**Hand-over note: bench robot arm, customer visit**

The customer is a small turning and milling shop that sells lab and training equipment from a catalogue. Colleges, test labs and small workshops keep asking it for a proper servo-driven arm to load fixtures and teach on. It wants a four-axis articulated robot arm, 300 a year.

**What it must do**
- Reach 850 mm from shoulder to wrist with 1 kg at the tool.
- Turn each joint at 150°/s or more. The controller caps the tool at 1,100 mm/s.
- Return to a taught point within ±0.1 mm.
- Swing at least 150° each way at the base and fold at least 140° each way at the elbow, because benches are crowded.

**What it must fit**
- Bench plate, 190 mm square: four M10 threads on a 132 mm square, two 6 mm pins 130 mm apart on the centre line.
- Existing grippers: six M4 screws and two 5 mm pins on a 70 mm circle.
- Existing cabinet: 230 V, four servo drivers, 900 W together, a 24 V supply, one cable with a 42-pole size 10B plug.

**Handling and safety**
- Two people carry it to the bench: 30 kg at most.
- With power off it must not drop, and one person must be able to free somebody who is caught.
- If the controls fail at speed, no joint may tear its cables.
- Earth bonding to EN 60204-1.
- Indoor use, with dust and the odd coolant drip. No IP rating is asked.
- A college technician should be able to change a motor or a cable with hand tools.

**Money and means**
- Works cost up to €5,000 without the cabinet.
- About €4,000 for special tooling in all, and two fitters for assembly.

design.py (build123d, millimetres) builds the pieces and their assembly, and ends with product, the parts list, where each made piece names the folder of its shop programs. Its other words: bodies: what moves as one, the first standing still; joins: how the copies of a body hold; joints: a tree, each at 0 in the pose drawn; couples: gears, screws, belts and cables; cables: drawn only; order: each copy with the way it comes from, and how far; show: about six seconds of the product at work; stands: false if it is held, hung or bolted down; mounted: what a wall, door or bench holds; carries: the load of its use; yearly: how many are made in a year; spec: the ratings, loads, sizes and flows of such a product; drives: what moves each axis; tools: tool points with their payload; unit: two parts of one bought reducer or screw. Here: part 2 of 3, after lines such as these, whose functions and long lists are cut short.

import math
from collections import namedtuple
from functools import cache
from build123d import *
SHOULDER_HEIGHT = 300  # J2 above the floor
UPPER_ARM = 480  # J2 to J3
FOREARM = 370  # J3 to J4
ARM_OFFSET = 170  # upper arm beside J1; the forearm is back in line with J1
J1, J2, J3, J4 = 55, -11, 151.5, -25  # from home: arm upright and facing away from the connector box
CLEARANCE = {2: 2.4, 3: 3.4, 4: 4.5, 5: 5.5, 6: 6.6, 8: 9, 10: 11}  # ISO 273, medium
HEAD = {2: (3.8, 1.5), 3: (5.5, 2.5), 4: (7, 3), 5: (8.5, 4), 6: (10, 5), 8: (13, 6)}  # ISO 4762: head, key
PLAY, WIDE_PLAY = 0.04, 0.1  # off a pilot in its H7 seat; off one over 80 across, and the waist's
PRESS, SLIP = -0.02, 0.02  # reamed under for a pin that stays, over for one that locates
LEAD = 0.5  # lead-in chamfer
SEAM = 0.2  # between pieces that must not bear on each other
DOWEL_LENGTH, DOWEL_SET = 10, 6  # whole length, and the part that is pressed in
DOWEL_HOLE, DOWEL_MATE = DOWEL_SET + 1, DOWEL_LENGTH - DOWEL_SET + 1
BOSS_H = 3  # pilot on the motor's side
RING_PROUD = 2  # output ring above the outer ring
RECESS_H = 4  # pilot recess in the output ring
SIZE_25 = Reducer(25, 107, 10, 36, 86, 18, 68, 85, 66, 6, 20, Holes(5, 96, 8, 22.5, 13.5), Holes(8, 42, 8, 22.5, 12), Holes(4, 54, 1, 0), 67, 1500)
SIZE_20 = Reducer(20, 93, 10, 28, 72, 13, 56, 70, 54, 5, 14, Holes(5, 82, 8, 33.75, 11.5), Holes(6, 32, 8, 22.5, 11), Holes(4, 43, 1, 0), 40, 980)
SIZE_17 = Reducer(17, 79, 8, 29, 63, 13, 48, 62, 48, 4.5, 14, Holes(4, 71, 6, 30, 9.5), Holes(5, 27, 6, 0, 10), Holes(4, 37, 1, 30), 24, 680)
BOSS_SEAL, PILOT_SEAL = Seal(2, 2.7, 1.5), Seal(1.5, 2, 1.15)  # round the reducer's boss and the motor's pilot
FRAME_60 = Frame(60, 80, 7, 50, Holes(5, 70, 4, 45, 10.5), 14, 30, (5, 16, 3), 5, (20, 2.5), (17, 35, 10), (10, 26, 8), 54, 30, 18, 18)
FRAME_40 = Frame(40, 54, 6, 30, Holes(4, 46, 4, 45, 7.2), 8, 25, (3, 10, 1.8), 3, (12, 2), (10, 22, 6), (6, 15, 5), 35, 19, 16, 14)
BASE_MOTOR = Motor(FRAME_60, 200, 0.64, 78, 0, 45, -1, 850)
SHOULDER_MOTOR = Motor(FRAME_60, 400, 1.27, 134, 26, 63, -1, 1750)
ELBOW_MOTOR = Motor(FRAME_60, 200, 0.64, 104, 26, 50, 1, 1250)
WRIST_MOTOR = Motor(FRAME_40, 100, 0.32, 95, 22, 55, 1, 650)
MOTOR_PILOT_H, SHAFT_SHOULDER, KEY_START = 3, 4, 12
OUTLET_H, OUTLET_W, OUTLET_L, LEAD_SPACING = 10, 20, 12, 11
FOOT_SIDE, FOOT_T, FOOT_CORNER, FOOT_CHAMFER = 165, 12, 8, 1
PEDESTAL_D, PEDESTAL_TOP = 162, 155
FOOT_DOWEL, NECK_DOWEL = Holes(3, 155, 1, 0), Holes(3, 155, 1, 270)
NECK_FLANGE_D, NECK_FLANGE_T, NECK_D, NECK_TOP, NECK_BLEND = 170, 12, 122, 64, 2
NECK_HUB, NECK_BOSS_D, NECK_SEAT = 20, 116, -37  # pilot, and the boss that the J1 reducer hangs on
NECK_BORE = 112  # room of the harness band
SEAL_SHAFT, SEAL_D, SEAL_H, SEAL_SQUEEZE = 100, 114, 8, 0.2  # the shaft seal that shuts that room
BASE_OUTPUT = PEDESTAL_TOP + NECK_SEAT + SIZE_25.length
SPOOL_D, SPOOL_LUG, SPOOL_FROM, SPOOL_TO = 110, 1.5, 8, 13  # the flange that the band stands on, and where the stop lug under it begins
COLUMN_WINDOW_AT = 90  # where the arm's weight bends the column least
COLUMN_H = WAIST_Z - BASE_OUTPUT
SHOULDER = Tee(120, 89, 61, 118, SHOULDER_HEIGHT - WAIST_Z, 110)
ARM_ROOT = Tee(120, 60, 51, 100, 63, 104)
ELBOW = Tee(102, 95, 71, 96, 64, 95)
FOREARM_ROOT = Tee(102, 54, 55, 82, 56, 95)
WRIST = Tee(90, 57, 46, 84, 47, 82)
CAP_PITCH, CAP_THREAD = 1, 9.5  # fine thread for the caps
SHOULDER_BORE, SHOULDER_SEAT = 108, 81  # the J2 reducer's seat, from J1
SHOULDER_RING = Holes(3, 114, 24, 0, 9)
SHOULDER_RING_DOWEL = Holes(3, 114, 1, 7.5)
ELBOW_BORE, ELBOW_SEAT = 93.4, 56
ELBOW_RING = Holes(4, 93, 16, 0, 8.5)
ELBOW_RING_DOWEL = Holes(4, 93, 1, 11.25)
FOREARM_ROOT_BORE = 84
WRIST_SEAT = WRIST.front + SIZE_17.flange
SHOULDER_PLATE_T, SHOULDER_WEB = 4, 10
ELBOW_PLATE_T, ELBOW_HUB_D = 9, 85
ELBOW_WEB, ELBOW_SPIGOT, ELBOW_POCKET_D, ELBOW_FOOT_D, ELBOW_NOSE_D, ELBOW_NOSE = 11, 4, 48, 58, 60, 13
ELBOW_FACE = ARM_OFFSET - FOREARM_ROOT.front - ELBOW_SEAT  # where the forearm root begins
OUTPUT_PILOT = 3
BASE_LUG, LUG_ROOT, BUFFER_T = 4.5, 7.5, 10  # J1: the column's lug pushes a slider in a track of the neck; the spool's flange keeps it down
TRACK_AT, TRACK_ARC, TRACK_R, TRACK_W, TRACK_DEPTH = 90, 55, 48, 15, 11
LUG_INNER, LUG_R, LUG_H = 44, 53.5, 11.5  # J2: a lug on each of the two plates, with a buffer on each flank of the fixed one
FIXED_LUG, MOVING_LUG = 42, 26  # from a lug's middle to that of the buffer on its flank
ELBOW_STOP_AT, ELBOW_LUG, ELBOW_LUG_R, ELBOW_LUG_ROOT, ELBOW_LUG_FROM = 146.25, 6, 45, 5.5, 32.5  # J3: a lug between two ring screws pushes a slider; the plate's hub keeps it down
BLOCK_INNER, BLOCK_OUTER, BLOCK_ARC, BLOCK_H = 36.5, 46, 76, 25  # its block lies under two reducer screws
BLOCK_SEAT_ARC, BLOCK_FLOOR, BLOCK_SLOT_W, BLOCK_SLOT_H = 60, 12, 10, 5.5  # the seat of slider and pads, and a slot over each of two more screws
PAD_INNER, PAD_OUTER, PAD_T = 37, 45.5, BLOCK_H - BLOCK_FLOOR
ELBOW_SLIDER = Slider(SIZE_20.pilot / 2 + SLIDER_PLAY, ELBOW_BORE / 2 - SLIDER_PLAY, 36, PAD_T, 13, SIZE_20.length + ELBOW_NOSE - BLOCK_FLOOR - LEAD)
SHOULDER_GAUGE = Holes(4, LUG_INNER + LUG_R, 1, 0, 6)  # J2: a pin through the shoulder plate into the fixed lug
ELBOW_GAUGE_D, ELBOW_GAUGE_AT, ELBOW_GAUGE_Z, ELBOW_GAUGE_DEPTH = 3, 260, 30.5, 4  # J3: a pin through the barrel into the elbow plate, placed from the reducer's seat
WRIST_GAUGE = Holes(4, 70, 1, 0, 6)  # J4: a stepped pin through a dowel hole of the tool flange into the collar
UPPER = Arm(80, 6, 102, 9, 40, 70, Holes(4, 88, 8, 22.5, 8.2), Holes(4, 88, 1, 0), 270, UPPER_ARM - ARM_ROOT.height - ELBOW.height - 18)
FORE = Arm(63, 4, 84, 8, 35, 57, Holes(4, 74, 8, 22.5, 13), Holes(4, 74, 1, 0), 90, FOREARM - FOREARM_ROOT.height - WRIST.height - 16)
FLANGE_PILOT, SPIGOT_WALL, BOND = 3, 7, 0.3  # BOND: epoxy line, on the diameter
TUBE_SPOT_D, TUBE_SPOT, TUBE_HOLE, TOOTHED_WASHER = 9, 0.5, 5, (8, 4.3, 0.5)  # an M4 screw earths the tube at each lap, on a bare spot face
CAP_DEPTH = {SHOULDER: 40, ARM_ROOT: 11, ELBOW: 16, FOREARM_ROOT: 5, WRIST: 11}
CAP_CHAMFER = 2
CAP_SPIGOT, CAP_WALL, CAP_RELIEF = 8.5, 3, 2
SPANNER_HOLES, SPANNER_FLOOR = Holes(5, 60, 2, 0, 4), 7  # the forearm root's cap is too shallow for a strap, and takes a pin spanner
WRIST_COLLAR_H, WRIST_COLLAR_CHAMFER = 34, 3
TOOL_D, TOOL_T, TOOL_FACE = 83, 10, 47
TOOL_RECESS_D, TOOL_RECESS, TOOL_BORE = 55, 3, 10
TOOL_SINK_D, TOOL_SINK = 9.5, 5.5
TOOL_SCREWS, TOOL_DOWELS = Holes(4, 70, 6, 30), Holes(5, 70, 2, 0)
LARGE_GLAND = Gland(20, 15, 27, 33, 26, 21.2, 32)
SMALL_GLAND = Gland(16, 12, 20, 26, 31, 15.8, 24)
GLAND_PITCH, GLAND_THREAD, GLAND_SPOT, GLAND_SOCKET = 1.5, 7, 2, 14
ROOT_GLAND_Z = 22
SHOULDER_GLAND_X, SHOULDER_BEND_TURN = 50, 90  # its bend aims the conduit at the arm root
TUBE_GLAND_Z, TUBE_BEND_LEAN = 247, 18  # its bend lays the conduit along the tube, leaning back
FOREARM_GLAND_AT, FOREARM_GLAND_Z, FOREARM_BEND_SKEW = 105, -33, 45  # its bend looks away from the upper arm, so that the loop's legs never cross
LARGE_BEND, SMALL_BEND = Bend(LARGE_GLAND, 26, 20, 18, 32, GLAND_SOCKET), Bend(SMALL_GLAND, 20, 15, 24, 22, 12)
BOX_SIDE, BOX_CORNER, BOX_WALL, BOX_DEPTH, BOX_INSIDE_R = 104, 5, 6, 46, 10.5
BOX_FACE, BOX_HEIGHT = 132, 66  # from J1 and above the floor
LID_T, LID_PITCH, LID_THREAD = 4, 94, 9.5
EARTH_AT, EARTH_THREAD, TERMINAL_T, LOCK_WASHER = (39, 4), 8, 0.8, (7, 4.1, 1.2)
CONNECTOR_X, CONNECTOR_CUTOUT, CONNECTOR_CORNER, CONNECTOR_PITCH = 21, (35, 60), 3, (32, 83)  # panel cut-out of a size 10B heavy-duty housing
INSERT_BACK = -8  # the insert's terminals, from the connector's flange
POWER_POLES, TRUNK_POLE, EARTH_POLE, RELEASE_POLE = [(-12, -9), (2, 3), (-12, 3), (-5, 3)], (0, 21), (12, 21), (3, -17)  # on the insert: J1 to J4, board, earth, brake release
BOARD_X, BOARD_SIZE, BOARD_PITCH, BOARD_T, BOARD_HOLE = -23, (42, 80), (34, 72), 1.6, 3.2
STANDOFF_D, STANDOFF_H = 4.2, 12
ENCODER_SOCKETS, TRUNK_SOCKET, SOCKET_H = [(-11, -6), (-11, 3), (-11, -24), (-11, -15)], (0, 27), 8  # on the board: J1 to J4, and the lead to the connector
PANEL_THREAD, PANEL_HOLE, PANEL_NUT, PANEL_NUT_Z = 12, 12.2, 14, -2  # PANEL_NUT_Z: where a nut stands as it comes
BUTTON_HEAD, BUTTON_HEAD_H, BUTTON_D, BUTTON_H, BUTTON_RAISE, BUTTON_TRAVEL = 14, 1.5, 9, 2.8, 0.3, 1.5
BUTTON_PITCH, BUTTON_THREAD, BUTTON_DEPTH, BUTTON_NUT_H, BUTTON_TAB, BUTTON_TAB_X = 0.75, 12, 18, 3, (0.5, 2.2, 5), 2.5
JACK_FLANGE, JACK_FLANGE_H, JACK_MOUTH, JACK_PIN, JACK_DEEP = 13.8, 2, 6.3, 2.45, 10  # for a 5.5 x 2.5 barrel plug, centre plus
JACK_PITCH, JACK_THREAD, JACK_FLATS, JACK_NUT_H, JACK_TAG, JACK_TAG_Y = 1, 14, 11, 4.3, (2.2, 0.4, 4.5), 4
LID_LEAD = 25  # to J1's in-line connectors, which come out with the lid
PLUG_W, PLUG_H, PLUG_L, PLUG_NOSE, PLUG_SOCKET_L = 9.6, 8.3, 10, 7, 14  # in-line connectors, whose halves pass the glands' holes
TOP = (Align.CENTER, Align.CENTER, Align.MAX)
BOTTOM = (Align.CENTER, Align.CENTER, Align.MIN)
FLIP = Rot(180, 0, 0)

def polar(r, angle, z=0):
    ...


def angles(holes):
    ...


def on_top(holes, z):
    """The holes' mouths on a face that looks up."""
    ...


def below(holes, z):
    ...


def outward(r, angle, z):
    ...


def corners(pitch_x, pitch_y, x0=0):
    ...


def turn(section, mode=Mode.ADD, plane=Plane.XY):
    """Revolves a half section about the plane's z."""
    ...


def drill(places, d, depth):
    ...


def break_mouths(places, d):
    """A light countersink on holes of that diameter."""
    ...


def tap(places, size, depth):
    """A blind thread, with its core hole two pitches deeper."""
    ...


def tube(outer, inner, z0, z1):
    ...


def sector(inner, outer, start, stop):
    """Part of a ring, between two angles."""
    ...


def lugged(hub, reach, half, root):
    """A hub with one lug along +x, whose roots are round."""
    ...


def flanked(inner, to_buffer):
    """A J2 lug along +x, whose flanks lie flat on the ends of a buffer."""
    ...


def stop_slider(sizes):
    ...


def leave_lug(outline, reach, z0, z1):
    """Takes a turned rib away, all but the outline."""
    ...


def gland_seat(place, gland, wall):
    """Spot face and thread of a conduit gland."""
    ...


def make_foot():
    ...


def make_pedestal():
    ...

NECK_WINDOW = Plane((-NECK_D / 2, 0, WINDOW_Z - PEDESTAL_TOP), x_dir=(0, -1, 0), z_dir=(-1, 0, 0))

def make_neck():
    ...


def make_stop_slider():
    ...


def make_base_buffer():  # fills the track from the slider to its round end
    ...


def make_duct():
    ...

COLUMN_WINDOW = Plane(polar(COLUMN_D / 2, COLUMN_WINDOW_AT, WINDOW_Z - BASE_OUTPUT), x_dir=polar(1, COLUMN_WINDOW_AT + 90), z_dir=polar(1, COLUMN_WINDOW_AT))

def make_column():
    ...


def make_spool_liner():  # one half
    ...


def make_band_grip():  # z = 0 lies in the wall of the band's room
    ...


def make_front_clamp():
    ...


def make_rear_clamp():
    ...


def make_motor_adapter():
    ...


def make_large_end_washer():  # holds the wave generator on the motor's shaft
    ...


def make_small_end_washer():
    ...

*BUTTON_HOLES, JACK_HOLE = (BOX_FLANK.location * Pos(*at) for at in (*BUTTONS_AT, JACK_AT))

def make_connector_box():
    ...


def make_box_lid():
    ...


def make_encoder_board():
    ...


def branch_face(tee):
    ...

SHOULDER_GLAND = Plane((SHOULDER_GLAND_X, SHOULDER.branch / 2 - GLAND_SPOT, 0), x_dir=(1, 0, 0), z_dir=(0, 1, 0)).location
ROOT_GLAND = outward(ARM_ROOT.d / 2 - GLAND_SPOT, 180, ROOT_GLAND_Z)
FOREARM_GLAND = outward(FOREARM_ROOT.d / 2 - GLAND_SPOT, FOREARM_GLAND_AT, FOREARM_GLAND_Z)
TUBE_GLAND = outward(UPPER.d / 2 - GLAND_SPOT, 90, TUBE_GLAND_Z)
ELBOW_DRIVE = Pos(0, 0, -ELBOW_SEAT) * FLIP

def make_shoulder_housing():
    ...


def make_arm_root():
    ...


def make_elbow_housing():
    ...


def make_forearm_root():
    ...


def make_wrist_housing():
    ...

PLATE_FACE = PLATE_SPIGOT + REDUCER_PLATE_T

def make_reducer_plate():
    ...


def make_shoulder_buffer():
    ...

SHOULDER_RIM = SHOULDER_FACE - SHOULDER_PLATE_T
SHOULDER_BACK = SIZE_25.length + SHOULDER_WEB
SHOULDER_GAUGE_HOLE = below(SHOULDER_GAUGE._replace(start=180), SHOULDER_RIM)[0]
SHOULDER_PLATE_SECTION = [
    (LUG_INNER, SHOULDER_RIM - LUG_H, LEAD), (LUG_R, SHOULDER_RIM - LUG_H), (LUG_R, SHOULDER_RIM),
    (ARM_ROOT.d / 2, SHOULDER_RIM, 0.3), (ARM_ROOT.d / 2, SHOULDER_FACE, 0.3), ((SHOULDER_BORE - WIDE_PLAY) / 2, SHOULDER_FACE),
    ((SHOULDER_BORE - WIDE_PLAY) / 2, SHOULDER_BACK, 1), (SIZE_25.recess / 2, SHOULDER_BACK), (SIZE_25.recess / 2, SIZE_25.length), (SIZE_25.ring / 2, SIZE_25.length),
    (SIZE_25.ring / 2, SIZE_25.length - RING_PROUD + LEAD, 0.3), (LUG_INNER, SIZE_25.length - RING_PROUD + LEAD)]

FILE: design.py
def make_shoulder_plate():
    with BuildPart() as plate:
        turn(SHOULDER_PLATE_SECTION)
        leave_lug(flanked(LUG_INNER - 1, MOVING_LUG), LUG_R, SHOULDER_RIM - LUG_H, SHOULDER_RIM)
        drill(below(SIZE_25.output, SIZE_25.length), CLEARANCE[SIZE_25.output.size], SHOULDER_WEB)
        drill(below(SIZE_25.dowel, SIZE_25.length), SIZE_25.dowel.size + PRESS, DOWEL_HOLE)
        drill(below(SHOULDER_RING, SHOULDER_RIM), CLEARANCE[SHOULDER_RING.size], SHOULDER_PLATE_T)
        drill(below(SHOULDER_RING_DOWEL, SHOULDER_RIM), SHOULDER_RING_DOWEL.size + SLIP, SHOULDER_PLATE_T)
        drill([SHOULDER_GAUGE_HOLE], SHOULDER_GAUGE.size + SLIP, SHOULDER_BACK - SHOULDER_RIM)
    return plate.part


ELBOW_RIM = ELBOW_FACE - ELBOW_PLATE_T
ELBOW_FLOOR = SIZE_20.length + ELBOW_WEB
ELBOW_LUG_TO = SIZE_20.length + ELBOW_NOSE
ELBOW_GAUGE_MATE = outward(ELBOW_FOOT_D / 2, ELBOW_GAUGE_AT - 180, ELBOW_GAUGE_Z)
BLOCK_SLOT_AT, BLOCK_SCREW_AT = (k * 180 / SIZE_20.screws.count for k in (1, 3))
BLOCK_SCREWS = [Pos(polar(SIZE_20.screws.pcd / 2, side * BLOCK_SCREW_AT, BLOCK_H)) for side in (-1, 1)]
ELBOW_PLATE_SECTION = [
    (0, SIZE_20.length - OUTPUT_PILOT), ((SIZE_20.recess - PLAY) / 2, SIZE_20.length - OUTPUT_PILOT, LEAD), ((SIZE_20.recess - PLAY) / 2, SIZE_20.length),
    (ELBOW_FOOT_D / 2, SIZE_20.length, LEAD), (ELBOW_FOOT_D / 2, ELBOW_LUG_FROM), (ELBOW_LUG_R, ELBOW_LUG_FROM), (ELBOW_LUG_R, ELBOW_LUG_TO), (ELBOW_HUB_D / 2, ELBOW_LUG_TO),
    (ELBOW_HUB_D / 2, ELBOW_RIM), (FOREARM_ROOT.d / 2, ELBOW_RIM, LEAD), (FOREARM_ROOT.d / 2, ELBOW_FACE, 0.3),
    ((FOREARM_ROOT_BORE - WIDE_PLAY) / 2, ELBOW_FACE), ((FOREARM_ROOT_BORE - WIDE_PLAY) / 2, ELBOW_FACE + ELBOW_SPIGOT, LEAD), (ELBOW_POCKET_D / 2, ELBOW_FACE + ELBOW_SPIGOT, LEAD),
    (ELBOW_POCKET_D / 2, ELBOW_FLOOR), (0, ELBOW_FLOOR)]


def elbow_lug():
    return Rot(0, 0, ELBOW_STOP_AT) * lugged(ELBOW_NOSE_D / 2, ELBOW_LUG_R, ELBOW_LUG, ELBOW_LUG_ROOT)


def make_elbow_plate():
    with BuildPart() as plate:
        turn(ELBOW_PLATE_SECTION)
        leave_lug(elbow_lug(), ELBOW_LUG_R, ELBOW_LUG_FROM, ELBOW_LUG_TO)
        drill(below(SIZE_20.output, SIZE_20.length), CLEARANCE[SIZE_20.output.size], ELBOW_WEB)
        drill(below(SIZE_20.dowel, SIZE_20.length), SIZE_20.dowel.size + PRESS, DOWEL_HOLE)
        drill([ELBOW_GAUGE_MATE], ELBOW_GAUGE_D + SLIP, ELBOW_GAUGE_DEPTH)
        drill(on_top(ELBOW_RING, ELBOW_FACE), CLEARANCE[ELBOW_RING.size], ELBOW_PLATE_T)
        drill(on_top(ELBOW_RING_DOWEL, ELBOW_FACE), ELBOW_RING_DOWEL.size + SLIP, DOWEL_MATE)
    return plate.part


def block_outline():
    return sector(BLOCK_INNER, BLOCK_OUTER, -BLOCK_ARC, BLOCK_ARC)


def make_stop_block():
    seat = Pos(0, 0, BLOCK_FLOOR) * sector(BLOCK_INNER - 1, BLOCK_OUTER + 1, -BLOCK_SEAT_ARC, BLOCK_SEAT_ARC)
    with BuildPart() as block:
        extrude(block_outline(), amount=BLOCK_H)
        extrude(seat, amount=BLOCK_H, mode=Mode.SUBTRACT)
        with BuildSketch():
            with PolarLocations(BLOCK_OUTER, 2, -BLOCK_SLOT_AT, 2 * BLOCK_SLOT_AT, endpoint=True):
                Rectangle(BLOCK_OUTER, BLOCK_SLOT_W)
        extrude(amount=BLOCK_SLOT_H, mode=Mode.SUBTRACT)
        drill(BLOCK_SCREWS, CLEARANCE[SIZE_20.screws.size], BLOCK_H)
    return block.part


def make_elbow_slider():
    return stop_slider(ELBOW_SLIDER)


def make_elbow_pad():  # fills the seat from the slider to its end
    with BuildPart() as pad:
        extrude(sector(PAD_INNER, PAD_OUTER, ELBOW_SLIDER.arc, BLOCK_SEAT_ARC), amount=PAD_T)
    return pad.part


WRIST_COLLAR_SECTION = [
    (SIZE_17.od / 2 + LEAD, SEAM - SIZE_17.flange, LEAD), (WRIST.d / 2, SEAM - SIZE_17.flange, 0.3), (WRIST.d / 2, WRIST_COLLAR_H, WRIST_COLLAR_CHAMFER),
    (SIZE_17.pilot / 2, WRIST_COLLAR_H, LEAD), (SIZE_17.pilot / 2, 0, LEAD), (SIZE_17.od / 2 + LEAD, 0)]


def make_wrist_collar():
    with BuildPart() as collar:
        turn(WRIST_COLLAR_SECTION)
        tap(below(SIZE_17.screws, 0), SIZE_17.screws.size, SIZE_17.screws.depth)
        drill(on_top(WRIST_GAUGE, WRIST_COLLAR_H), WRIST_GAUGE.size + SLIP, WRIST_GAUGE.depth)
    return collar.part


TOOL_FLOOR = TOOL_FACE - TOOL_RECESS
TOOL_SECTION = [
    (TOOL_BORE / 2, SIZE_17.length - OUTPUT_PILOT), ((SIZE_17.recess - PLAY) / 2, SIZE_17.length - OUTPUT_PILOT, LEAD), ((SIZE_17.recess - PLAY) / 2, SIZE_17.length),
    (SIZE_17.ring / 2, SIZE_17.length, LEAD), (SIZE_17.ring / 2, TOOL_FACE - TOOL_T), (TOOL_D / 2, TOOL_FACE - TOOL_T, LEAD), (TOOL_D / 2, TOOL_FACE, LEAD),
    (TOOL_RECESS_D / 2, TOOL_FACE, LEAD), (TOOL_RECESS_D / 2, TOOL_FLOOR), (TOOL_BORE / 2, TOOL_FLOOR)]


def make_tool_flange():
    with BuildPart() as flange:
        turn(TOOL_SECTION)
        drill(on_top(SIZE_17.output, TOOL_FLOOR), CLEARANCE[SIZE_17.output.size], TOOL_FLOOR - SIZE_17.length)
        drill(on_top(SIZE_17.output, TOOL_FLOOR), TOOL_SINK_D, TOOL_SINK)
        drill(on_top(TOOL_SCREWS, TOOL_FACE), TOOL_SCREWS.size, TOOL_T)
        drill(on_top(TOOL_DOWELS, TOOL_FACE), TOOL_DOWELS.size, TOOL_T)
        drill(below(SIZE_17.dowel, SIZE_17.length), SIZE_17.dowel.size + PRESS, DOWEL_HOLE)
        break_mouths([Pos(0, 0, TOOL_FLOOR)], TOOL_BORE)
        break_mouths(on_top(SIZE_17.output, TOOL_FLOOR), TOOL_SINK_D)
        for holes in (TOOL_SCREWS, TOOL_DOWELS):
            break_mouths([*on_top(holes, TOOL_FACE), *below(holes, TOOL_FACE - TOOL_T)], holes.size)
    return flange.part


# ---------------------------------------------------------------- arm tubes
def earth_spots(arm):
    return [outward(arm.d / 2 - TUBE_SPOT, 90, z) for z in (arm.lap / 2, arm.length - arm.lap / 2)]


def earth_thread(arm):
    return outward(arm.socket / 2, arm.earth_at, arm.t + arm.lap / 2)


def tube_section(arm):
    outer, bore, socket, depth = arm.d / 2, arm.d / 2 - arm.wall, arm.socket / 2, arm.lap + 1
    return [(socket, 0, LEAD), (outer, 0), (outer, arm.length), (socket, arm.length, LEAD), (socket, arm.length - depth), (bore, arm.length - depth), (bore, depth), (socket, depth)]


def arm_tube(arm):
    turn(tube_section(arm))
    drill([place * FLIP for place in earth_spots(arm)], TUBE_SPOT_D, 2 * TUBE_SPOT)
    drill(earth_spots(arm), TUBE_HOLE, arm.wall)  # wide, so that the bonding jig alone sets the flanges' twist


def make_upper_tube():
    with BuildPart() as link:
        arm_tube(UPPER)
        gland_seat(TUBE_GLAND, SMALL_GLAND, 2 * UPPER.wall)
    return link.part


def make_forearm_tube():
    with BuildPart() as link:
        arm_tube(FORE)
    return link.part


def flange_section(arm):
    pilot, spigot, bore = arm.d / 2 - arm.wall - PLAY / 2, (arm.socket - BOND) / 2, arm.socket / 2 - SPIGOT_WALL
    return [(bore, -FLANGE_PILOT, 1), (pilot, -FLANGE_PILOT, LEAD), (pilot, 0), (arm.flange / 2, 0, LEAD), (arm.flange / 2, arm.t, LEAD), (spigot, arm.t),
            (spigot, arm.t + arm.lap, 1), (bore, arm.t + arm.lap, 1)]


def tube_flange(arm):
    """A flange whose long spigot is bonded into the tube."""
    with BuildPart() as flange:
        turn(flange_section(arm))
        drill(below(arm.screws, 0), CLEARANCE[arm.screws.size], arm.t)
        drill(below(arm.dowel, 0), arm.dowel.size + SLIP, DOWEL_MATE)
        drill([earth_thread(arm)], 4, SPIGOT_WALL + 1)
    return flange.part


def make_upper_flange():
    return tube_flange(UPPER)


def make_forearm_flange():
    return tube_flange(FORE)


# ---------------------------------------------------------------- caps: z = 0 seats on the barrel
def cap_floor(tee):
    return CAP_DEPTH[tee] - (SPANNER_FLOOR if tee is FOREARM_ROOT else CAP_WALL)


def cap_section(tee):
    depth, crest = CAP_DEPTH[tee], tee.thread / 2
    relief, bore = crest - CAP_PITCH, crest - CAP_PITCH - CAP_WALL
    return [(bore, -CAP_SPIGOT, LEAD), (crest, -CAP_SPIGOT, 0.8), (crest, -CAP_RELIEF), (relief, -CAP_RELIEF), (relief, 0), (tee.d / 2, 0, 0.3),
            (tee.d / 2, depth, CAP_CHAMFER), (0, depth), (0, cap_floor(tee)), (bore, cap_floor(tee))]


def cap(tee):
    with BuildPart() as cover:
        turn(cap_section(tee))
    return cover.part


def make_shoulder_cap():
    return cap(SHOULDER)


def make_arm_root_cap():
    return cap(ARM_ROOT)


def make_elbow_cap():
    return cap(ELBOW)


def make_forearm_root_cap():
    with BuildPart() as cover:
        turn(cap_section(FOREARM_ROOT))
        drill(on_top(SPANNER_HOLES, CAP_DEPTH[FOREARM_ROOT]), SPANNER_HOLES.size, SPANNER_HOLES.depth)
    return cover.part


def make_wrist_cap():
    return cap(WRIST)


# ---------------------------------------------------------------- bought reducers
def pitch_radius(reducer):
    return reducer.size * 2.54 / 2


def race(reducer):
    """Radius, height and half diagonal of the rollers' square groove."""
    return reducer.ring / 2 + 0.1, (reducer.pilot_h + reducer.length - RING_PROUD) / 2 - 0.7, reducer.roller / math.sqrt(2)


@cache
def make_circular_spline(reducer):
    teeth, back = pitch_radius(reducer) + 0.05, -reducer.flange
    with BuildPart() as spline:  # the fine teeth are drawn as a smooth bore
        turn([(teeth, back - BOSS_H), (reducer.boss / 2 - 0.01, back - BOSS_H, 0.3), (reducer.boss / 2 - 0.01, back), (reducer.od / 2, back, LEAD), (reducer.od / 2, 0, LEAD),
              (reducer.pilot / 2 - 0.01, 0), (reducer.pilot / 2 - 0.01, reducer.pilot_h, LEAD), (teeth + 1.5, reducer.pilot_h), (teeth + 1.5, -2), (teeth, -2)])
        drill(on_top(reducer.screws, 0), CLEARANCE[reducer.screws.size], reducer.flange)
    return spline.part


@cache
def make_bearing_ring(reducer):
    (r, z, half), top = race(reducer), reducer.length - RING_PROUD
    with BuildPart() as ring:
        turn([(r + 0.2, reducer.pilot_h), (reducer.bearing / 2, reducer.pilot_h, LEAD), (reducer.bearing / 2, top, LEAD), (r + 2.5, top), (r + 2.5, top - 2),
              (r + 0.2, top - 2), (r + 0.2, z + half - 0.2), (r + half, z), (r + 0.2, z - half + 0.2)])
    return ring.part


@cache
def make_output_ring(reducer):
    (r, z, half), top, rim = race(reducer), reducer.length, reducer.ring / 2 - 0.01
    with BuildPart() as ring:
        turn([(0, reducer.pilot_h + 1), (rim, reducer.pilot_h + 1), (rim, z - half + 0.1), (r - half, z), (rim, z + half - 0.1), (rim, top, 0.3),
              (reducer.recess / 2, top, 0.3), (reducer.recess / 2, top - RECESS_H), (0, top - RECESS_H)])
        drill(on_top(reducer.output, top), reducer.output.size, reducer.output.depth)
        drill(on_top(reducer.dowel, top), reducer.dowel.size + SLIP, DOWEL_MATE)  # ordered E7, so that the link's m6 pin slides in by hand
    return ring.part


@cache
def make_rollers(reducer):
    r, z, half = race(reducer)
    with BuildPart() as rollers:
        turn(tube(2 * r + 1.6, 2 * r - 1.6, z - 0.8, z + 0.8))  # cage
        with Locations(*[Rot(0, 0, 15 * k) * Pos(r, 0, z) * Rot(0, 45 if k % 2 else -45, 0) for k in range(24)]):
            Cylinder(reducer.roller / 2 - 0.1, reducer.roller - 0.35)
    return rollers.part


@cache
def make_lip_seal(reducer):
    (r, z, half), top = race(reducer), reducer.length - RING_PROUD
    with BuildPart() as seal:
        turn([(r + 2.5, top - 2), (r + 2.5, top), (r + 0.8, top), (r - 0.1, top - 1.2), (r - 0.1, top - 1.6), (r + 1.4, top - 0.8), (r + 1.4, top - 2)])
    return seal.part


@cache
def make_flexspline(reducer):
    r, rim, floor = pitch_radius(reducer) - 0.05, -reducer.flange - BOSS_H, reducer.pilot_h + 1
    with BuildPart() as cup:
        turn([(r - 1, rim), (r, rim), (r, -2), (r - 0.4, -1), (r - 0.4, floor - 0.6, 2), (0.63 * r, floor - 0.6), (0.63 * r, floor), (0.3 * r, floor), (0.3 * r, floor - 3.5),
              (0.63 * r, floor - 3.5), (0.63 * r, floor - 1.2), (r - 1, floor - 1.2, 1.7)])
    return cup.part


@cache
def make_wave_generator(reducer, frame):
    r, low, high = pitch_radius(reducer) - 1.15, 0.5 - reducer.flange - BOSS_H, -3
    face, ball = -reducer.flange - frame.adapter, 0.16 * pitch_radius(reducer)
    track, (key, _, sunk) = r - 1.2 - ball / 2, frame.key
    with BuildPart() as cam:  # the cam's ellipse of a few tenths is drawn round
        turn([(frame.shaft / 2, face + SHAFT_SHOULDER, 0.3), (0.9 * frame.shaft, face + SHAFT_SHOULDER), (0.9 * frame.shaft, low), (r, low), (r, high, 0.3),
              (track + 0.4 * ball, high), (track + 0.4 * ball, low + 1), (track - 0.4 * ball, low + 1), (track - 0.4 * ball, high),
              (0.9 * frame.shaft, high), (0.9 * frame.shaft, face + frame.shaft_h + LEAD), (frame.shaft / 2, face + frame.shaft_h + LEAD)])
        with Locations((0, 0, (low + high) / 2)):
            with PolarLocations(track, 19):
                Sphere(ball / 2)
        Box(frame.shaft / 2 + key - sunk + 0.3, key + 0.02, 4 * frame.shaft_h, align=(Align.MIN, Align.CENTER, Align.CENTER), mode=Mode.SUBTRACT)
    return cam.part


# ---------------------------------------------------------------- bought servo motors
def stations(motor):
    """Where the front wall ends, the rear wall begins and ends, and the case ends."""
    frame = motor.frame
    end = frame.cover - motor.length
    return -frame.front[2] - 3, end + motor.brake + frame.rear[2], end + motor.brake, end


@cache
def make_motor_case(motor):
    frame, (front, rear, back, end) = motor.frame, stations(motor)
    bore, screw = frame.stator / 2, frame.screws.size
    with BuildPart() as case:
        with BuildSketch():
            Rectangle(frame.width, frame.width)
            Circle(frame.corner / 2, mode=Mode.INTERSECT)
        extrude(amount=end)
        turn([(0, 0), (frame.pilot / 2 - 0.01, 0), (frame.pilot / 2 - 0.01, MOTOR_PILOT_H, LEAD), (0, MOTOR_PILOT_H)])
        drill(on_top(frame.screws, 0), CLEARANCE[screw], frame.flange)
        with BuildSketch(Plane.XY.offset(-frame.flange)):  # reliefs for the screws and their key
            with PolarLocations(frame.screws.pcd / 2 + 5, 4, start_angle=45):
                SlotCenterToCenter(10, HEAD[screw][0] + 1)
        extrude(amount=-motor.length, mode=Mode.SUBTRACT)
        turn([(0, MOTOR_PILOT_H), (frame.front[0] / 2 + 0.1, MOTOR_PILOT_H), (frame.front[0] / 2 + 0.1, front + frame.front[2]), (frame.front[1] / 2, front + frame.front[2]),
              (frame.front[1] / 2, front), (bore, front), (bore, rear), (frame.rear[1] / 2, rear), (frame.rear[1] / 2, back),
              *([(bore, back), (bore, end)] if motor.brake else []), (0, end)], Mode.SUBTRACT)
        with Locations((frame.width / 2, 0, -motor.port - motor.lead * OUTLET_L / 2)):  # outlet of the power and encoder leads
            Box(OUTLET_H, OUTLET_W, OUTLET_L, align=(Align.MIN, Align.CENTER, Align.CENTER))
    return case.part

@cache
def make_motor_stator(motor):
    frame, (front, rear, back, end) = motor.frame, stations(motor)
    outer, inner = frame.stator / 2, frame.rotor / 2 + 0.4
    with BuildPart() as stator:  # laminations between two winding heads
        turn([(inner, front - 5), (inner + 2, front - 5), (inner + 2, front - 1, 1.5), (outer - 2, front - 1, 1.5), (outer - 2, front - 5), (outer, front - 5),
              (outer, rear + 5), (outer - 2, rear + 5), (outer - 2, rear + 1, 1.5), (inner + 2, rear + 1, 1.5), (inner + 2, rear + 5), (inner, rear + 5)])
    return stator.part


def key_place(frame):
    key, length, sunk = frame.key
    return Plane((frame.shaft / 2 - sunk, 0, KEY_START + length / 2), x_dir=(0, 0, 1), z_dir=(1, 0, 0))


@cache
def make_motor_rotor(motor):
    frame, (front, rear, back, end) = motor.frame, stations(motor)
    shaft, neck, tail, core = frame.shaft / 2 - 0.01, frame.front[0] / 2 - 0.01, frame.rear[0] / 2 - 0.01, frame.rotor / 2
    with BuildPart() as rotor:  # shaft, magnet core and the encoder's code disc
        turn([(0, frame.shaft_h), (shaft, frame.shaft_h, LEAD), (shaft, SHAFT_SHOULDER), (neck, SHAFT_SHOULDER), (neck, front - 0.1), (neck + 1.5, front - 0.1), (neck + 1.5, front - 5),
              (core, front - 5), (core, rear + 5), (tail + 1.5, rear + 5), (tail + 1.5, rear + 0.1), (tail, rear + 0.1), (tail, end - 5), (core, end - 5), (core, end - 6), (0, end - 6)])
        drill([Pos(0, 0, frame.shaft_h)], frame.end_screw, 2.5 * frame.end_screw)
        with BuildSketch(key_place(frame)):
            SlotOverall(frame.key[1], frame.key[0])
        extrude(amount=frame.key[0], mode=Mode.SUBTRACT)
    return rotor.part


@cache
def make_ball_bearing(bore, outer, width):
    inner, rim = (3 * bore + outer) / 8, (bore + 3 * outer) / 8
    with BuildPart() as bearing:
        turn([(bore / 2, 0, 0.3), (inner, 0), (inner, 0.5), (rim, 0.5), (rim, 0), (outer / 2, 0, 0.3), (outer / 2, width, 0.3), (rim, width), (rim, width - 0.5),
              (inner, width - 0.5), (inner, width), (bore / 2, width, 0.3)])
    return bearing.part


@cache
def make_brake(motor):
    frame, (front, rear, back, end) = motor.frame, stations(motor)
    outer, inner = frame.stator / 2, frame.rear[0] / 2 + 2
    with BuildPart() as brake:  # magnet body with its coil, armature and pressure plate round the disc
        turn([(inner, back), (outer, back), (outer, end), (inner, end), (inner, end + 2), (outer - 3, end + 2), (outer - 3, end + 5.4), (inner, end + 5.4), (inner, end + 8),
              (outer - 3, end + 8), (outer - 3, end + 8.4), (inner, end + 8.4)])
    return brake.part


@cache
def make_brake_disc(motor):
    end = stations(motor)[3]
    with BuildPart() as disc:
        turn(tube(motor.frame.stator - 8, motor.frame.rear[0] - 0.02, end + 2.2, end + 5.2))
    return disc.part


@cache
def make_encoder(motor):
    frame, end = motor.frame, stations(motor)[3]
    outer, room = frame.stator / 2 - 2, frame.rotor / 2 + 0.6
    with BuildPart() as encoder:  # carrier, reading board and its chip
        turn([(room, end), (outer, end), (outer, end - 9.5), (4, end - 9.5), (4, end - 11), (0, end - 11), (0, end - 8), (room, end - 8)])
    return encoder.part


@cache
def make_encoder_cover(motor):
    frame, end = motor.frame, stations(motor)[3]
    outer = frame.stator / 2 + 0.8
    with BuildPart() as cover:
        turn([(outer - 2, end), (outer, end), (outer, -motor.length, 2), (0, -motor.length), (0, 2 - motor.length), (outer - 2, 2 - motor.length, 1)])
    return cover.part


# ---------------------------------------------------------------- other bought parts
def keyed_nose(side, play):
    """A plug's nose with one corner cut, on one side for power and on the other for encoders."""
    x, y, cut = PLUG_W / 2 - 1.2 + play, side * (PLUG_H / 2 - 1.2 + play), 2
    with BuildSketch(mode=Mode.PRIVATE) as nose:
        Polygon(*[(-x, -y), (x, -y), (x, y - side * cut), (x - cut, y), (-x, y)][::side], align=None)
    return nose.sketch


@cache
def make_plug(side):
    with BuildPart() as plug:
        Box(PLUG_W, PLUG_H, PLUG_L, align=BOTTOM)
        chamfer(plug.edges().filter_by(Axis.Z), 1)
        extrude(keyed_nose(side, 0), amount=-PLUG_NOSE)
    return plug.part


@cache
def make_socket(side):
    with BuildPart() as socket:
        Box(PLUG_W, PLUG_H, PLUG_SOCKET_L, align=TOP)
        chamfer(socket.edges().filter_by(Axis.Z), 1)
        extrude(keyed_nose(side, 0.1), amount=-PLUG_NOSE - SEAM, mode=Mode.SUBTRACT)
    return socket.part


def make_waist_seal():
    """Rotary shaft seal with a dust lip, its closed side up."""
    lip, outer = SEAL_SHAFT / 2 - SEAL_SQUEEZE, SEAL_D / 2 + SEAL_SQUEEZE / 2
    with BuildPart() as seal:
        turn([(outer - 1.6, 0), (outer, 0, LEAD), (outer, SEAL_H, 0.3), (lip + 1.5, SEAL_H), (lip, SEAL_H - 1.5), (lip + 1.3, SEAL_H - 2.5), (lip + 1.3, 4), (lip, 2.2),
              (lip + 1.2, 0.8), (lip + 2.8, 0.8), (lip + 2.8, SEAL_H - 1.6), (outer - 1.6, SEAL_H - 1.6)])
    return seal.part


@cache
def make_screw(size, length):
    """ISO 4762."""
    head, key = HEAD[size]
    with BuildPart() as screw:
        turn([(0, -length), (size / 2, -length, 0.12 * size), (size / 2, 0), (head / 2, 0), (head / 2, size, 0.08 * size), (0, size)])
        with BuildSketch(Plane.XY.offset(size)):
            RegularPolygon(key / 2, 6, major_radius=False)
        extrude(amount=-0.55 * size, mode=Mode.SUBTRACT)
    return screw.part


@cache
def make_pin(d, length):
    with BuildPart() as pin:
        turn([(0, 0), (d / 2, 0, 0.1 * d), (d / 2, length, 0.1 * d), (0, length)])
    return pin.part


@cache
def make_sleeve(outer, inner, length):
    with BuildPart() as sleeve:
        turn(tube(outer, inner, 0, length))
    return sleeve.part


@cache
def make_key(frame):
    """DIN 6885 A."""
    with BuildPart() as key:
        with BuildSketch():
            SlotOverall(frame.key[1], frame.key[0])
        extrude(amount=frame.key[0])
    return key.part


@cache
def make_oring(bore, seal):
    with BuildPart() as ring:
        Torus((bore + seal.cord) / 2, seal.cord / 2)
    return ring.part


@cache
def make_gland(gland):
    nut = gland.length - 18
    with BuildPart() as fitting:
        with BuildSketch():
            RegularPolygon(gland.flats / 2, 6, major_radius=False)
        extrude(amount=5)
        turn([(0, -GLAND_THREAD), (gland.thread / 2, -GLAND_THREAD, 0.8), (gland.thread / 2, 0), (gland.flats / 2 - 1, 0), (gland.flats / 2 - 1, nut), (gland.nut / 2, nut, 1),
              (gland.nut / 2, gland.length, 2), (0, gland.length)])
        with BuildSketch(Plane.XY.offset(nut + 3)):  # grip of the union nut
            with PolarLocations(gland.nut / 2 + 5.2, 12):
                Circle(6)
        extrude(amount=gland.length, mode=Mode.SUBTRACT)
        drill([Pos(0, 0, gland.length)], gland.conduit + 0.4, GLAND_SOCKET)
        Hole(gland.bore / 2)
    return fitting.part


@cache
def make_conduit_bend(sizes):
    """z = 0 is the gland's mouth, and the outlet looks along +x."""
    gland, leg = sizes.gland, Plane.YZ.location * Pos(0, sizes.rise)
    with BuildPart() as bend:
        turn([(0, -GLAND_SOCKET), (gland.conduit / 2, -GLAND_SOCKET, LEAD), (gland.conduit / 2, 0), (sizes.d / 2, 0), (sizes.d / 2, sizes.rise), (0, sizes.rise)])
        with Locations(leg):
            Sphere(sizes.d / 2)
            Cylinder(sizes.d / 2, sizes.leg, align=BOTTOM)
            Sphere(sizes.bore / 2, mode=Mode.SUBTRACT)
        drill([Pos(0, 0, sizes.rise)], sizes.bore, sizes.rise - 2)
        drill([Pos(0, 0, sizes.rise)], gland.bore, sizes.rise + GLAND_SOCKET)
        drill([leg * Pos(0, 0, sizes.leg)], sizes.bore, sizes.leg)
        drill([leg * Pos(0, 0, sizes.leg)], gland.conduit + 0.4, sizes.socket)
    return bend.part


@cache
def make_button_body():
    with BuildPart() as body:
        turn([(0, -BUTTON_DEPTH), (PANEL_THREAD / 2 - 1, -BUTTON_DEPTH), (PANEL_THREAD / 2 - 1, -BUTTON_THREAD), (PANEL_THREAD / 2, -BUTTON_THREAD), (PANEL_THREAD / 2, 0),
              (BUTTON_HEAD / 2, 0), (BUTTON_HEAD / 2, BUTTON_HEAD_H, 0.8), (0, BUTTON_HEAD_H)])
        drill([Pos(0, 0, BUTTON_HEAD_H + BUTTON_RAISE)], BUTTON_D + SEAM, BUTTON_H + BUTTON_TRAVEL + SEAM / 2)
        with Locations((-BUTTON_TAB_X, 0, -BUTTON_DEPTH), (BUTTON_TAB_X, 0, -BUTTON_DEPTH)):
            Box(*BUTTON_TAB, align=TOP)
    return body.part


@cache
def make_button():
    top = BUTTON_HEAD_H + BUTTON_RAISE
    with BuildPart() as button:
        turn([(0, top - BUTTON_H), (BUTTON_D / 2, top - BUTTON_H), (BUTTON_D / 2, top, 0.25), (0, top)])
    return button.part


def make_jack_body():
    with BuildPart() as body:
        Cylinder(PANEL_THREAD / 2, JACK_THREAD, align=TOP)
        Box(PANEL_THREAD, JACK_FLATS, JACK_THREAD, align=TOP, mode=Mode.INTERSECT)
        turn([(0, 0), (JACK_FLANGE / 2, 0), (JACK_FLANGE / 2, JACK_FLANGE_H, LEAD), (0, JACK_FLANGE_H)])
        drill([Pos(0, 0, JACK_FLANGE_H)], JACK_MOUTH, JACK_DEEP)
    return body.part


def make_jack_contacts():
    with BuildPart() as contacts:
        turn([(0, JACK_FLANGE_H - JACK_DEEP), (JACK_PIN / 2, JACK_FLANGE_H - JACK_DEEP), (JACK_PIN / 2, JACK_FLANGE_H - 1, LEAD), (0, JACK_FLANGE_H - 1)])
        with Locations((0, 0, -JACK_THREAD)), GridLocations(0, JACK_TAG_Y, 1, 3):
            Box(*JACK_TAG, align=TOP)
    return contacts.part


@cache
def make_panel_nut(height, turned=0):
    with BuildPart() as nut:
        with BuildSketch(Plane.XY.offset(PANEL_NUT_Z)):
            RegularPolygon(PANEL_NUT / 2, 6, major_radius=False, rotation=turned)
            Circle(PANEL_THREAD / 2 + 0.02, mode=Mode.SUBTRACT)
        extrude(amount=-height)
    return nut.part


def make_connector_housing():
    """Size 10B heavy-duty bulkhead housing."""
    with BuildPart() as housing:
        with BuildSketch():
            RectangleRounded(43, 93, 4)
        extrude(amount=4)
        with BuildSketch():
            RectangleRounded(43, 70, 5)
        extrude(amount=24)
        with BuildSketch(Plane.XY.offset(24)):
            RectangleRounded(39, 66, 4)
        extrude(amount=4)
        with BuildSketch():
            RectangleRounded(*CONNECTOR_CUTOUT, CONNECTOR_CORNER)
        extrude(amount=28, mode=Mode.SUBTRACT)
        drill([Pos(x, y, 4) for x, y in corners(*CONNECTOR_PITCH)], CLEARANCE[4], 4)
    return housing.part


def make_connector_insert():
    with BuildPart() as insert:
        with BuildSketch(Plane.XY.offset(22)):
            RectangleRounded(*CONNECTOR_CUTOUT, CONNECTOR_CORNER)
        extrude(amount=-22)
        with BuildSketch():
            RectangleRounded(CONNECTOR_CUTOUT[0] - 3, CONNECTOR_CUTOUT[1] - 10, 2)
        extrude(amount=INSERT_BACK)
        with Locations((0, 0, 22)):
            with GridLocations(4.6, 6, 6, 7):
                Cylinder(0.8, 8, align=BOTTOM)
    return insert.part


def make_connector_lever():
    with BuildPart() as lever:
        with BuildSketch(Plane.XY.offset(12)):
            with Locations((-9, 0)):
                RectangleRounded(46, 75, 5)
            with Locations((10, 0)):
                Rectangle(72, 70, mode=Mode.SUBTRACT)
        extrude(amount=11)
    return lever.part


def make_ring_terminal():
    with BuildPart() as terminal:
        with BuildSketch():
            Circle(4.25)
            with Locations((4, 0)):
                Rectangle(8, 3.4)
            Circle(2.15, mode=Mode.SUBTRACT)
        extrude(amount=TERMINAL_T)
        with Locations(Plane.YZ.offset(7) * Pos(0, 2.2)):
            Cylinder(2.2, 10, align=BOTTOM)
    return terminal.part


# ---------------------------------------------------------------- places
X, Y, Z = Vector(1, 0, 0), Vector(0, 1, 0), Vector(0, 0, 1)


def facing(origin, x, z):
    return Plane(origin, x_dir=x, z_dir=z).location


SHOULDER_FRAME = Rot(0, 0, J1 - 90) * Pos(0, 0, SHOULDER_HEIGHT)  # x forward, y along the level axes, z along the link
UPPER_FRAME = SHOULDER_FRAME * Rot(0, J2, 0)
FORE_FRAME = UPPER_FRAME * Pos(0, 0, UPPER_ARM) * Rot(0, J3, 0)
TOOL_FRAME = FORE_FRAME * Pos(0, 0, FOREARM) * Rot(0, J4, 0)

at_neck = Pos(0, 0, PEDESTAL_TOP)
at_duct = at_neck * Pos(0, 0, NECK_FLANGE_T)
at_box = facing((0, BOX_FACE, BOX_HEIGHT), -X, Y)
at_lid = at_box * Rot(0, 0, -90)  # the connector lies low, so that the shoulder's conduit swings over it and its hood
at_buttons, at_jack, behind_wall = [at_box * hole for hole in BUTTON_HOLES], at_box * JACK_HOLE, Pos(0, 0, -BOX_WALL - PANEL_NUT_Z)
at_earth = at_box * Pos(*EARTH_AT, -BOX_DEPTH) * Rot(0, 0, -90)
at_connector = at_lid * Pos(CONNECTOR_X, 0, LID_T)
at_board = at_lid * Pos(BOARD_X, 0, LID_T - STANDOFF_H) * Rot(0, 180, 0)
at_column = Rot(0, 0, J1 - 90) * Pos(0, 0, BASE_OUTPUT)
at_shoulder = SHOULDER_FRAME * facing((0, 0, 0), -Z, Y)
at_root = UPPER_FRAME * facing((0, -ARM_OFFSET, 0), Z, -Y)
at_upper_tube = UPPER_FRAME * Pos(0, -ARM_OFFSET, ARM_ROOT.height + UPPER.t)
at_elbow = UPPER_FRAME * facing((0, -ARM_OFFSET, UPPER_ARM), -Z, -Y)
at_forearm_root = FORE_FRAME * facing((0, 0, 0), Z, Y)
at_forearm_tube = FORE_FRAME * Pos(0, 0, FOREARM_ROOT.height + FORE.t)
at_wrist = FORE_FRAME * facing((0, 0, FOREARM), -Z, Y)
upper_ends = [at_root * branch_face(ARM_ROOT).location, at_elbow * branch_face(ELBOW).location]
forearm_ends = [at_forearm_root * branch_face(FOREARM_ROOT).location, at_wrist * branch_face(WRIST).location]
large_glands = [at_shoulder * SHOULDER_GLAND, at_root * ROOT_GLAND]
small_glands = [at_upper_tube * TUBE_GLAND, at_forearm_root * FOREARM_GLAND]
bends = [gland * Pos(0, 0, SMALL_GLAND.length) * Rot(0, 0, turned) for gland, turned in zip(small_glands, (-TUBE_BEND_LEAN, -FOREARM_BEND_SKEW))]
large_bend = large_glands[0] * Pos(0, 0, LARGE_GLAND.length) * Rot(0, 0, SHOULDER_BEND_TURN)
at_waist = at_column * Pos(0, 0, COLUMN_H)
at_slider = at_neck * Rot(0, 0, TRACK_AT) * Pos(0, 0, -TRACK_DEPTH)
grips = [at_neck * NECK_WINDOW.location * Pos(0, 0, (NECK_BORE - NECK_D) / 2) * Rot(0, 180, 0), at_column * COLUMN_WINDOW.location]
liners = [at_column * Pos(0, 0, SPOOL_TO) * Rot(0, 0, COLUMN_WINDOW_AT + turned) for turned in (0, 180)]
upper_earths, forearm_earths = ([frame * place for place in earth_spots(arm)] for frame, arm in ((at_upper_tube, UPPER), (at_forearm_tube, FORE)))


class Drive:
    """One joint's reducer and motor: seat is the reducer's fixed side, out the side that turns; the motor is turned on the seat by clock."""

    def __init__(self, reducer, motor, seat, out, clock=0):
        frame = motor.frame
        front, rear, back, end = stations(motor)
        self.reducer, self.motor, self.seat, self.out = reducer, motor, seat, out
        self.cam = seat * Rot(0, 0, clock)
        self.face = self.cam * Pos(0, 0, -reducer.flange - frame.adapter)
        self.front_bearing, self.rear_bearing = self.face * Pos(0, 0, front), self.face * Pos(0, 0, back)
        self.key = self.face * key_place(frame).location
        self.washer = self.face * Pos(0, 0, frame.shaft_h + LEAD)
        self.end_screw = self.washer * Pos(0, 0, frame.washer[1])
        self.oring, self.pilot_ring = seat * Pos(0, 0, -reducer.flange - BOSS_SEAL.depth / 2), self.face * Pos(0, 0, PILOT_SEAL.depth / 2)
        self.dowel = out * below(reducer.dowel, reducer.length + DOWEL_SET)[0]
        self.motor_screws = [self.face * place for place in below(frame.screws, -frame.flange)]


base = Drive(SIZE_25, BASE_MOTOR, at_neck * Pos(0, 0, NECK_SEAT) * Rot(0, 0, 90), at_column * Pos(0, 0, -SIZE_25.length))
shoulder = Drive(SIZE_25, SHOULDER_MOTOR, at_shoulder * Pos(0, 0, -SHOULDER_SEAT) * FLIP, at_root * Pos(0, 0, SHOULDER_SEAT - ARM_OFFSET), 180)
elbow = Drive(SIZE_20, ELBOW_MOTOR, at_elbow * ELBOW_DRIVE, at_forearm_root * Pos(0, 0, ELBOW_SEAT - ARM_OFFSET))
wrist = Drive(SIZE_17, WRIST_MOTOR, at_wrist * Pos(0, 0, -WRIST_SEAT) * FLIP, TOOL_FRAME * facing((0, -WRIST_SEAT, 0), -Z, -Y))
drives, large, framed = [base, shoulder, elbow, wrist], [base, shoulder], [base, shoulder, elbow]
at_block = elbow.seat * Rot(0, 0, ELBOW_STOP_AT)
at_elbow_slider = at_block * Pos(0, 0, BLOCK_FLOOR)
beside_block = [place for place, a in zip(on_top(SIZE_20.screws, 0), angles(SIZE_20.screws)) if abs(a - ELBOW_STOP_AT) != BLOCK_SCREW_AT]
POWER, ENCODER = -1, 1


def panel_end(drive, side):
    """Where a cable starts, on a pole of the connector or a socket of the board; +z leads into the pedestal."""
    k = drives.index(drive)
    return at_connector * Pos(*POWER_POLES[k], INSERT_BACK) * FLIP if side == POWER else at_board * Pos(*ENCODER_SOCKETS[k], BOARD_T + SOCKET_H)


def couplings(side):
    """The in-line connectors, by drive and body, with +z toward the motor: side -1 for power, 1 for encoders."""
    inner, outer, motor_side = side * LEAD_SPACING / 2, side * 3 * LEAD_SPACING / 2, (FRAME_60.width + LEAD_SPACING) / 2
    return {
        (base, "base"): facing(panel_end(base, side).position - Y * (LID_LEAD + PLUG_SOCKET_L), X, -Y),  # behind the lid
        **{(drive, "shoulder"): SHOULDER_FRAME * facing((x, 56, z), X, -Y)  # under the shoulder's cap
           for drive, x, z in ((shoulder, inner, motor_side), (elbow, outer, -motor_side), (wrist, inner, -motor_side))},
        **{(drive, "upper arm"): at_root * facing((0, -x, ROOT_GLAND_Z), Y, X) for drive, x in ((elbow, outer), (wrist, inner))},  # under the arm root's cap
        (wrist, "forearm"): at_forearm_root * facing((10, inner / 2, 15 + inner), Y, X)}  # under the forearm root's cap


COUPLINGS = {side: couplings(side) for side in (POWER, ENCODER)}

if __name__ == "__main__":
    motor_adapter, large_washer, upper_flange, forearm_flange = make_motor_adapter(), make_large_end_washer(), make_upper_flange(), make_forearm_flange()
    band_grip, spool_liner, base_buffer, shoulder_buffer, elbow_pad = make_band_grip(), make_spool_liner(), make_base_buffer(), make_shoulder_buffer(), make_elbow_pad()
    assembly = Compound(children=[
        Location() * make_foot(),  # Foot-1
        Pos(0, 0, FOOT_T) * make_pedestal(),  # Pedestal-1
        at_neck * make_neck(),  # Neck-1
        at_duct * make_duct(),  # Duct-1
        at_box * make_connector_box(),  # Connector box-1
        at_lid * make_box_lid(),  # Box lid-1
        at_board * make_encoder_board(),  # Encoder board-1
        at_slider * make_stop_slider(),  # Stop slider-1
        *[at_slider * place * base_buffer for place in (Location(), Pos(0, 0, BUFFER_T) * FLIP)],  # Base buffer
        at_column * make_column(),  # Column-1
        *[place * band_grip for place in grips],  # Band grip
        *[place * spool_liner for place in liners],  # Spool liner
        at_waist * make_front_clamp(),  # Front clamp-1
        at_waist * make_rear_clamp(),  # Rear clamp-1
        at_shoulder * make_shoulder_housing(),  # Shoulder housing-1
        at_shoulder * Pos(0, 0, SHOULDER.rear) * make_shoulder_cap(),  # Shoulder cap-1
        shoulder.seat * make_reducer_plate(),  # Reducer plate-1
        *[shoulder.seat * Rot(0, 0, side * FIXED_LUG) * Pos(0, 0, PLATE_FACE) * shoulder_buffer for side in (-1, 1)],  # Shoulder buffer
        shoulder.out * make_shoulder_plate(),  # Shoulder plate-1
        at_root * make_arm_root(),  # Arm root-1
        at_root * Pos(0, 0, ARM_ROOT.rear) * make_arm_root_cap(),  # Arm root cap-1
        at_upper_tube * make_upper_tube(),  # Upper tube-1
        *[end * upper_flange for end in upper_ends],  # Upper flange
        at_elbow * make_elbow_housing(),  # Elbow housing-1
        at_elbow * Pos(0, 0, ELBOW.rear) * make_elbow_cap(),  # Elbow cap-1
        elbow.out * make_elbow_plate(),  # Elbow plate-1
        at_block * make_stop_block(),  # Stop block-1
        at_elbow_slider * make_elbow_slider(),  # Elbow slider-1
        *[at_elbow_slider * place * elbow_pad for place in (Location(), Pos(0, 0, PAD_T) * FLIP)],  # Elbow pad
        at_forearm_root * make_forearm_root(),  # Forearm root-1
        at_forearm_root * Pos(0, 0, FOREARM_ROOT.rear) * make_forearm_root_cap(),  # Forearm root cap-1
        at_forearm_tube * make_forearm_tube(),  # Forearm tube-1
        *[end * forearm_flange for end in forearm_ends],  # Forearm flange
        at_wrist * make_wrist_housing(),  # Wrist housing-1
        at_wrist * Pos(0, 0, WRIST.rear) * make_wrist_cap(),  # Wrist cap-1
        wrist.seat * make_wrist_collar(),  # Wrist collar-1
        wrist.out * make_tool_flange(),  # Tool flange-1
        *[d.seat * motor_adapter for d in large],  # Motor adapter
        *[d.washer * large_washer for d in framed],  # Large end washer
        wrist.washer * make_small_end_washer(),  # Small end washer-1

        *[d.seat * make_circular_spline(SIZE_25) for d in large],  # Large circular spline
        *[d.seat * make_bearing_ring(SIZE_25) for d in large],  # Large bearing outer ring
        *[d.seat * make_rollers(SIZE_25) for d in large],  # Large crossed rollers
        *[d.seat * make_lip_seal(SIZE_25) for d in large],  # Large lip seal
        *[d.out * make_output_ring(SIZE_25) for d in large],  # Large output ring
        *[d.out * make_flexspline(SIZE_25) for d in large],  # Large flexspline
        *[d.cam * make_wave_generator(SIZE_25, FRAME_60) for d in large],  # Large wave generator
        *[d.oring * make_oring(SIZE_25.boss, BOSS_SEAL) for d in large],  # Large O-ring
        elbow.seat * make_circular_spline(SIZE_20),  # Elbow circular spline-1
        elbow.seat * make_bearing_ring(SIZE_20),  # Elbow bearing outer ring-1
        elbow.seat * make_rollers(SIZE_20),  # Elbow crossed rollers-1
        elbow.seat * make_lip_seal(SIZE_20),  # Elbow lip seal-1
        elbow.out * make_output_ring(SIZE_20),  # Elbow output ring-1
        elbow.out * make_flexspline(SIZE_20),  # Elbow flexspline-1
        elbow.seat * make_wave_generator(SIZE_20, FRAME_60),  # Elbow wave generator-1
        elbow.oring * make_oring(SIZE_20.boss, BOSS_SEAL),  # Elbow O-ring-1
        wrist.seat * make_circular_spline(SIZE_17),  # Wrist circular spline-1
        wrist.seat * make_bearing_ring(SIZE_17),  # Wrist bearing outer ring-1
        wrist.seat * make_rollers(SIZE_17),  # Wrist crossed rollers-1
        wrist.seat * make_lip_seal(SIZE_17),  # Wrist lip seal-1
        wrist.out * make_output_ring(SIZE_17),  # Wrist output ring-1
        wrist.out * make_flexspline(SIZE_17),  # Wrist flexspline-1
        wrist.seat * make_wave_generator(SIZE_17, FRAME_40),  # Wrist wave generator-1
        wrist.oring * make_oring(SIZE_17.boss, BOSS_SEAL),  # Wrist O-ring-1
        *[d.pilot_ring * make_oring(FRAME_60.pilot, PILOT_SEAL) for d in framed],  # Large pilot O-ring
        wrist.pilot_ring * make_oring(FRAME_40.pilot, PILOT_SEAL),  # Small pilot O-ring-1

        base.face * make_motor_case(BASE_MOTOR),  # Base motor case-1
        base.face * make_motor_stator(BASE_MOTOR),  # Base motor stator-1
        base.face * make_motor_rotor(BASE_MOTOR),  # Base motor rotor-1
        base.front_bearing * make_ball_bearing(*FRAME_60.front),  # Base motor front bearing-1
        base.rear_bearing * make_ball_bearing(*FRAME_60.rear),  # Base motor rear bearing-1
        base.face * make_encoder(BASE_MOTOR),  # Base motor encoder-1
        base.face * make_encoder_cover(BASE_MOTOR),  # Base motor cover-1
        shoulder.face * make_motor_case(SHOULDER_MOTOR),  # Shoulder motor case-1
        shoulder.face * make_motor_stator(SHOULDER_MOTOR),  # Shoulder motor stator-1
        shoulder.face * make_motor_rotor(SHOULDER_MOTOR),  # Shoulder motor rotor-1
        shoulder.front_bearing * make_ball_bearing(*FRAME_60.front),  # Shoulder motor front bearing-1
        shoulder.rear_bearing * make_ball_bearing(*FRAME_60.rear),  # Shoulder motor rear bearing-1
        shoulder.face * make_brake(SHOULDER_MOTOR),  # Shoulder motor brake-1
        shoulder.face * make_brake_disc(SHOULDER_MOTOR),  # Shoulder motor brake disc-1
        shoulder.face * make_encoder(SHOULDER_MOTOR),  # Shoulder motor encoder-1
        shoulder.face * make_encoder_cover(SHOULDER_MOTOR),  # Shoulder motor cover-1
        elbow.face * make_motor_case(ELBOW_MOTOR),  # Elbow motor case-1
        elbow.face * make_motor_stator(ELBOW_MOTOR),  # Elbow motor stator-1
        elbow.face * make_motor_rotor(ELBOW_MOTOR),  # Elbow motor rotor-1
        elbow.front_bearing * make_ball_bearing(*FRAME_60.front),  # Elbow motor front bearing-1
        elbow.rear_bearing * make_ball_bearing(*FRAME_60.rear),  # Elbow motor rear bearing-1
        elbow.face * make_brake(ELBOW_MOTOR),  # Elbow motor brake-1
        elbow.face * make_brake_disc(ELBOW_MOTOR),  # Elbow motor brake disc-1
        elbow.face * make_encoder(ELBOW_MOTOR),  # Elbow motor encoder-1
        elbow.face * make_encoder_cover(ELBOW_MOTOR),  # Elbow motor cover-1
        wrist.face * make_motor_case(WRIST_MOTOR),  # Wrist motor case-1
        wrist.face * make_motor_stator(WRIST_MOTOR),  # Wrist motor stator-1
        wrist.face * make_motor_rotor(WRIST_MOTOR),  # Wrist motor rotor-1
        wrist.front_bearing * make_ball_bearing(*FRAME_40.front),  # Wrist motor front bearing-1
        wrist.rear_bearing * make_ball_bearing(*FRAME_40.rear),  # Wrist motor rear bearing-1
        wrist.face * make_brake(WRIST_MOTOR),  # Wrist motor brake-1
        wrist.face * make_brake_disc(WRIST_MOTOR),  # Wrist motor brake disc-1
        wrist.face * make_encoder(WRIST_MOTOR),  # Wrist motor encoder-1
        wrist.face * make_encoder_cover(WRIST_MOTOR),  # Wrist motor cover-1
        *[d.key * make_key(FRAME_60) for d in framed],  # Large key
        wrist.key * make_key(FRAME_40),  # Small key-1
        *[place * make_socket(POWER) for place in COUPLINGS[POWER].values()],  # Power socket
        *[place * make_plug(POWER) for place in COUPLINGS[POWER].values()],  # Power plug
        *[place * make_socket(ENCODER) for place in COUPLINGS[ENCODER].values()],  # Encoder socket
        *[place * make_plug(ENCODER) for place in COUPLINGS[ENCODER].values()],  # Encoder plug

        large_glands[1] * make_gland(LARGE_GLAND),  # Large gland-1
        large_glands[0] * make_gland(LARGE_GLAND),  # Shoulder gland-1
        large_bend * make_conduit_bend(LARGE_BEND),  # Shoulder gland bend-1
        *[place * make_gland(SMALL_GLAND) for place in small_glands],  # Small gland
        *[place * make_conduit_bend(SMALL_BEND) for place in bends],  # Conduit bend
        *[place * make_button_body() for place in at_buttons],  # Brake release body
        *[place * make_button() for place in at_buttons],  # Brake release button
        *[place * behind_wall * make_panel_nut(BUTTON_NUT_H) for place in at_buttons],  # Brake release nut
        at_jack * make_jack_body(),  # Release socket body-1
        at_jack * make_jack_contacts(),  # Release socket contacts-1
        at_jack * behind_wall * make_panel_nut(JACK_NUT_H, 30),  # Release socket nut-1
        at_connector * make_connector_housing(),  # Connector housing-1
        at_connector * make_connector_insert(),  # Connector insert-1
        at_connector * make_connector_lever(),  # Connector lever-1
        at_earth * make_ring_terminal(),  # Earth terminal-1
        at_earth * Pos(0, 0, TERMINAL_T) * make_sleeve(*LOCK_WASHER),  # Earth washer-1
        *[at_lid * Pos(x, y, LID_T) * FLIP * make_sleeve(STANDOFF_D, 3, STANDOFF_H) for x, y in corners(*BOARD_PITCH, BOARD_X)],  # Standoff

        at_neck * Pos(0, 0, NECK_TOP - SEAL_H) * make_waist_seal(),  # Waist seal-1
        *[place * make_sleeve(*TOOTHED_WASHER) for place in (*upper_earths, *forearm_earths)],  # Toothed washer
        *[on_top(dowel, z - DOWEL_SET)[0] * make_pin(3, DOWEL_LENGTH) for dowel, z in ((FOOT_DOWEL, FOOT_T), (NECK_DOWEL, PEDESTAL_TOP))],  # Small dowel
        *[place * below(SHOULDER_RING_DOWEL, DOWEL_SET - tee.front)[0] * make_pin(3, DOWEL_LENGTH) for place, tee in ((at_shoulder, SHOULDER), (at_root, ARM_ROOT))],  # Small dowel

        *[d.dowel * make_pin(4, DOWEL_LENGTH) for d in drives],  # Dowel
        *[end * on_top(UPPER.dowel, -DOWEL_SET)[0] * make_pin(4, DOWEL_LENGTH) for end in upper_ends],  # Dowel
        *[end * on_top(FORE.dowel, -DOWEL_SET)[0] * make_pin(4, DOWEL_LENGTH) for end in forearm_ends],  # Dowel
        at_forearm_root * below(ELBOW_RING_DOWEL, DOWEL_SET - FOREARM_ROOT.front)[0] * make_pin(4, DOWEL_LENGTH),  # Dowel-9
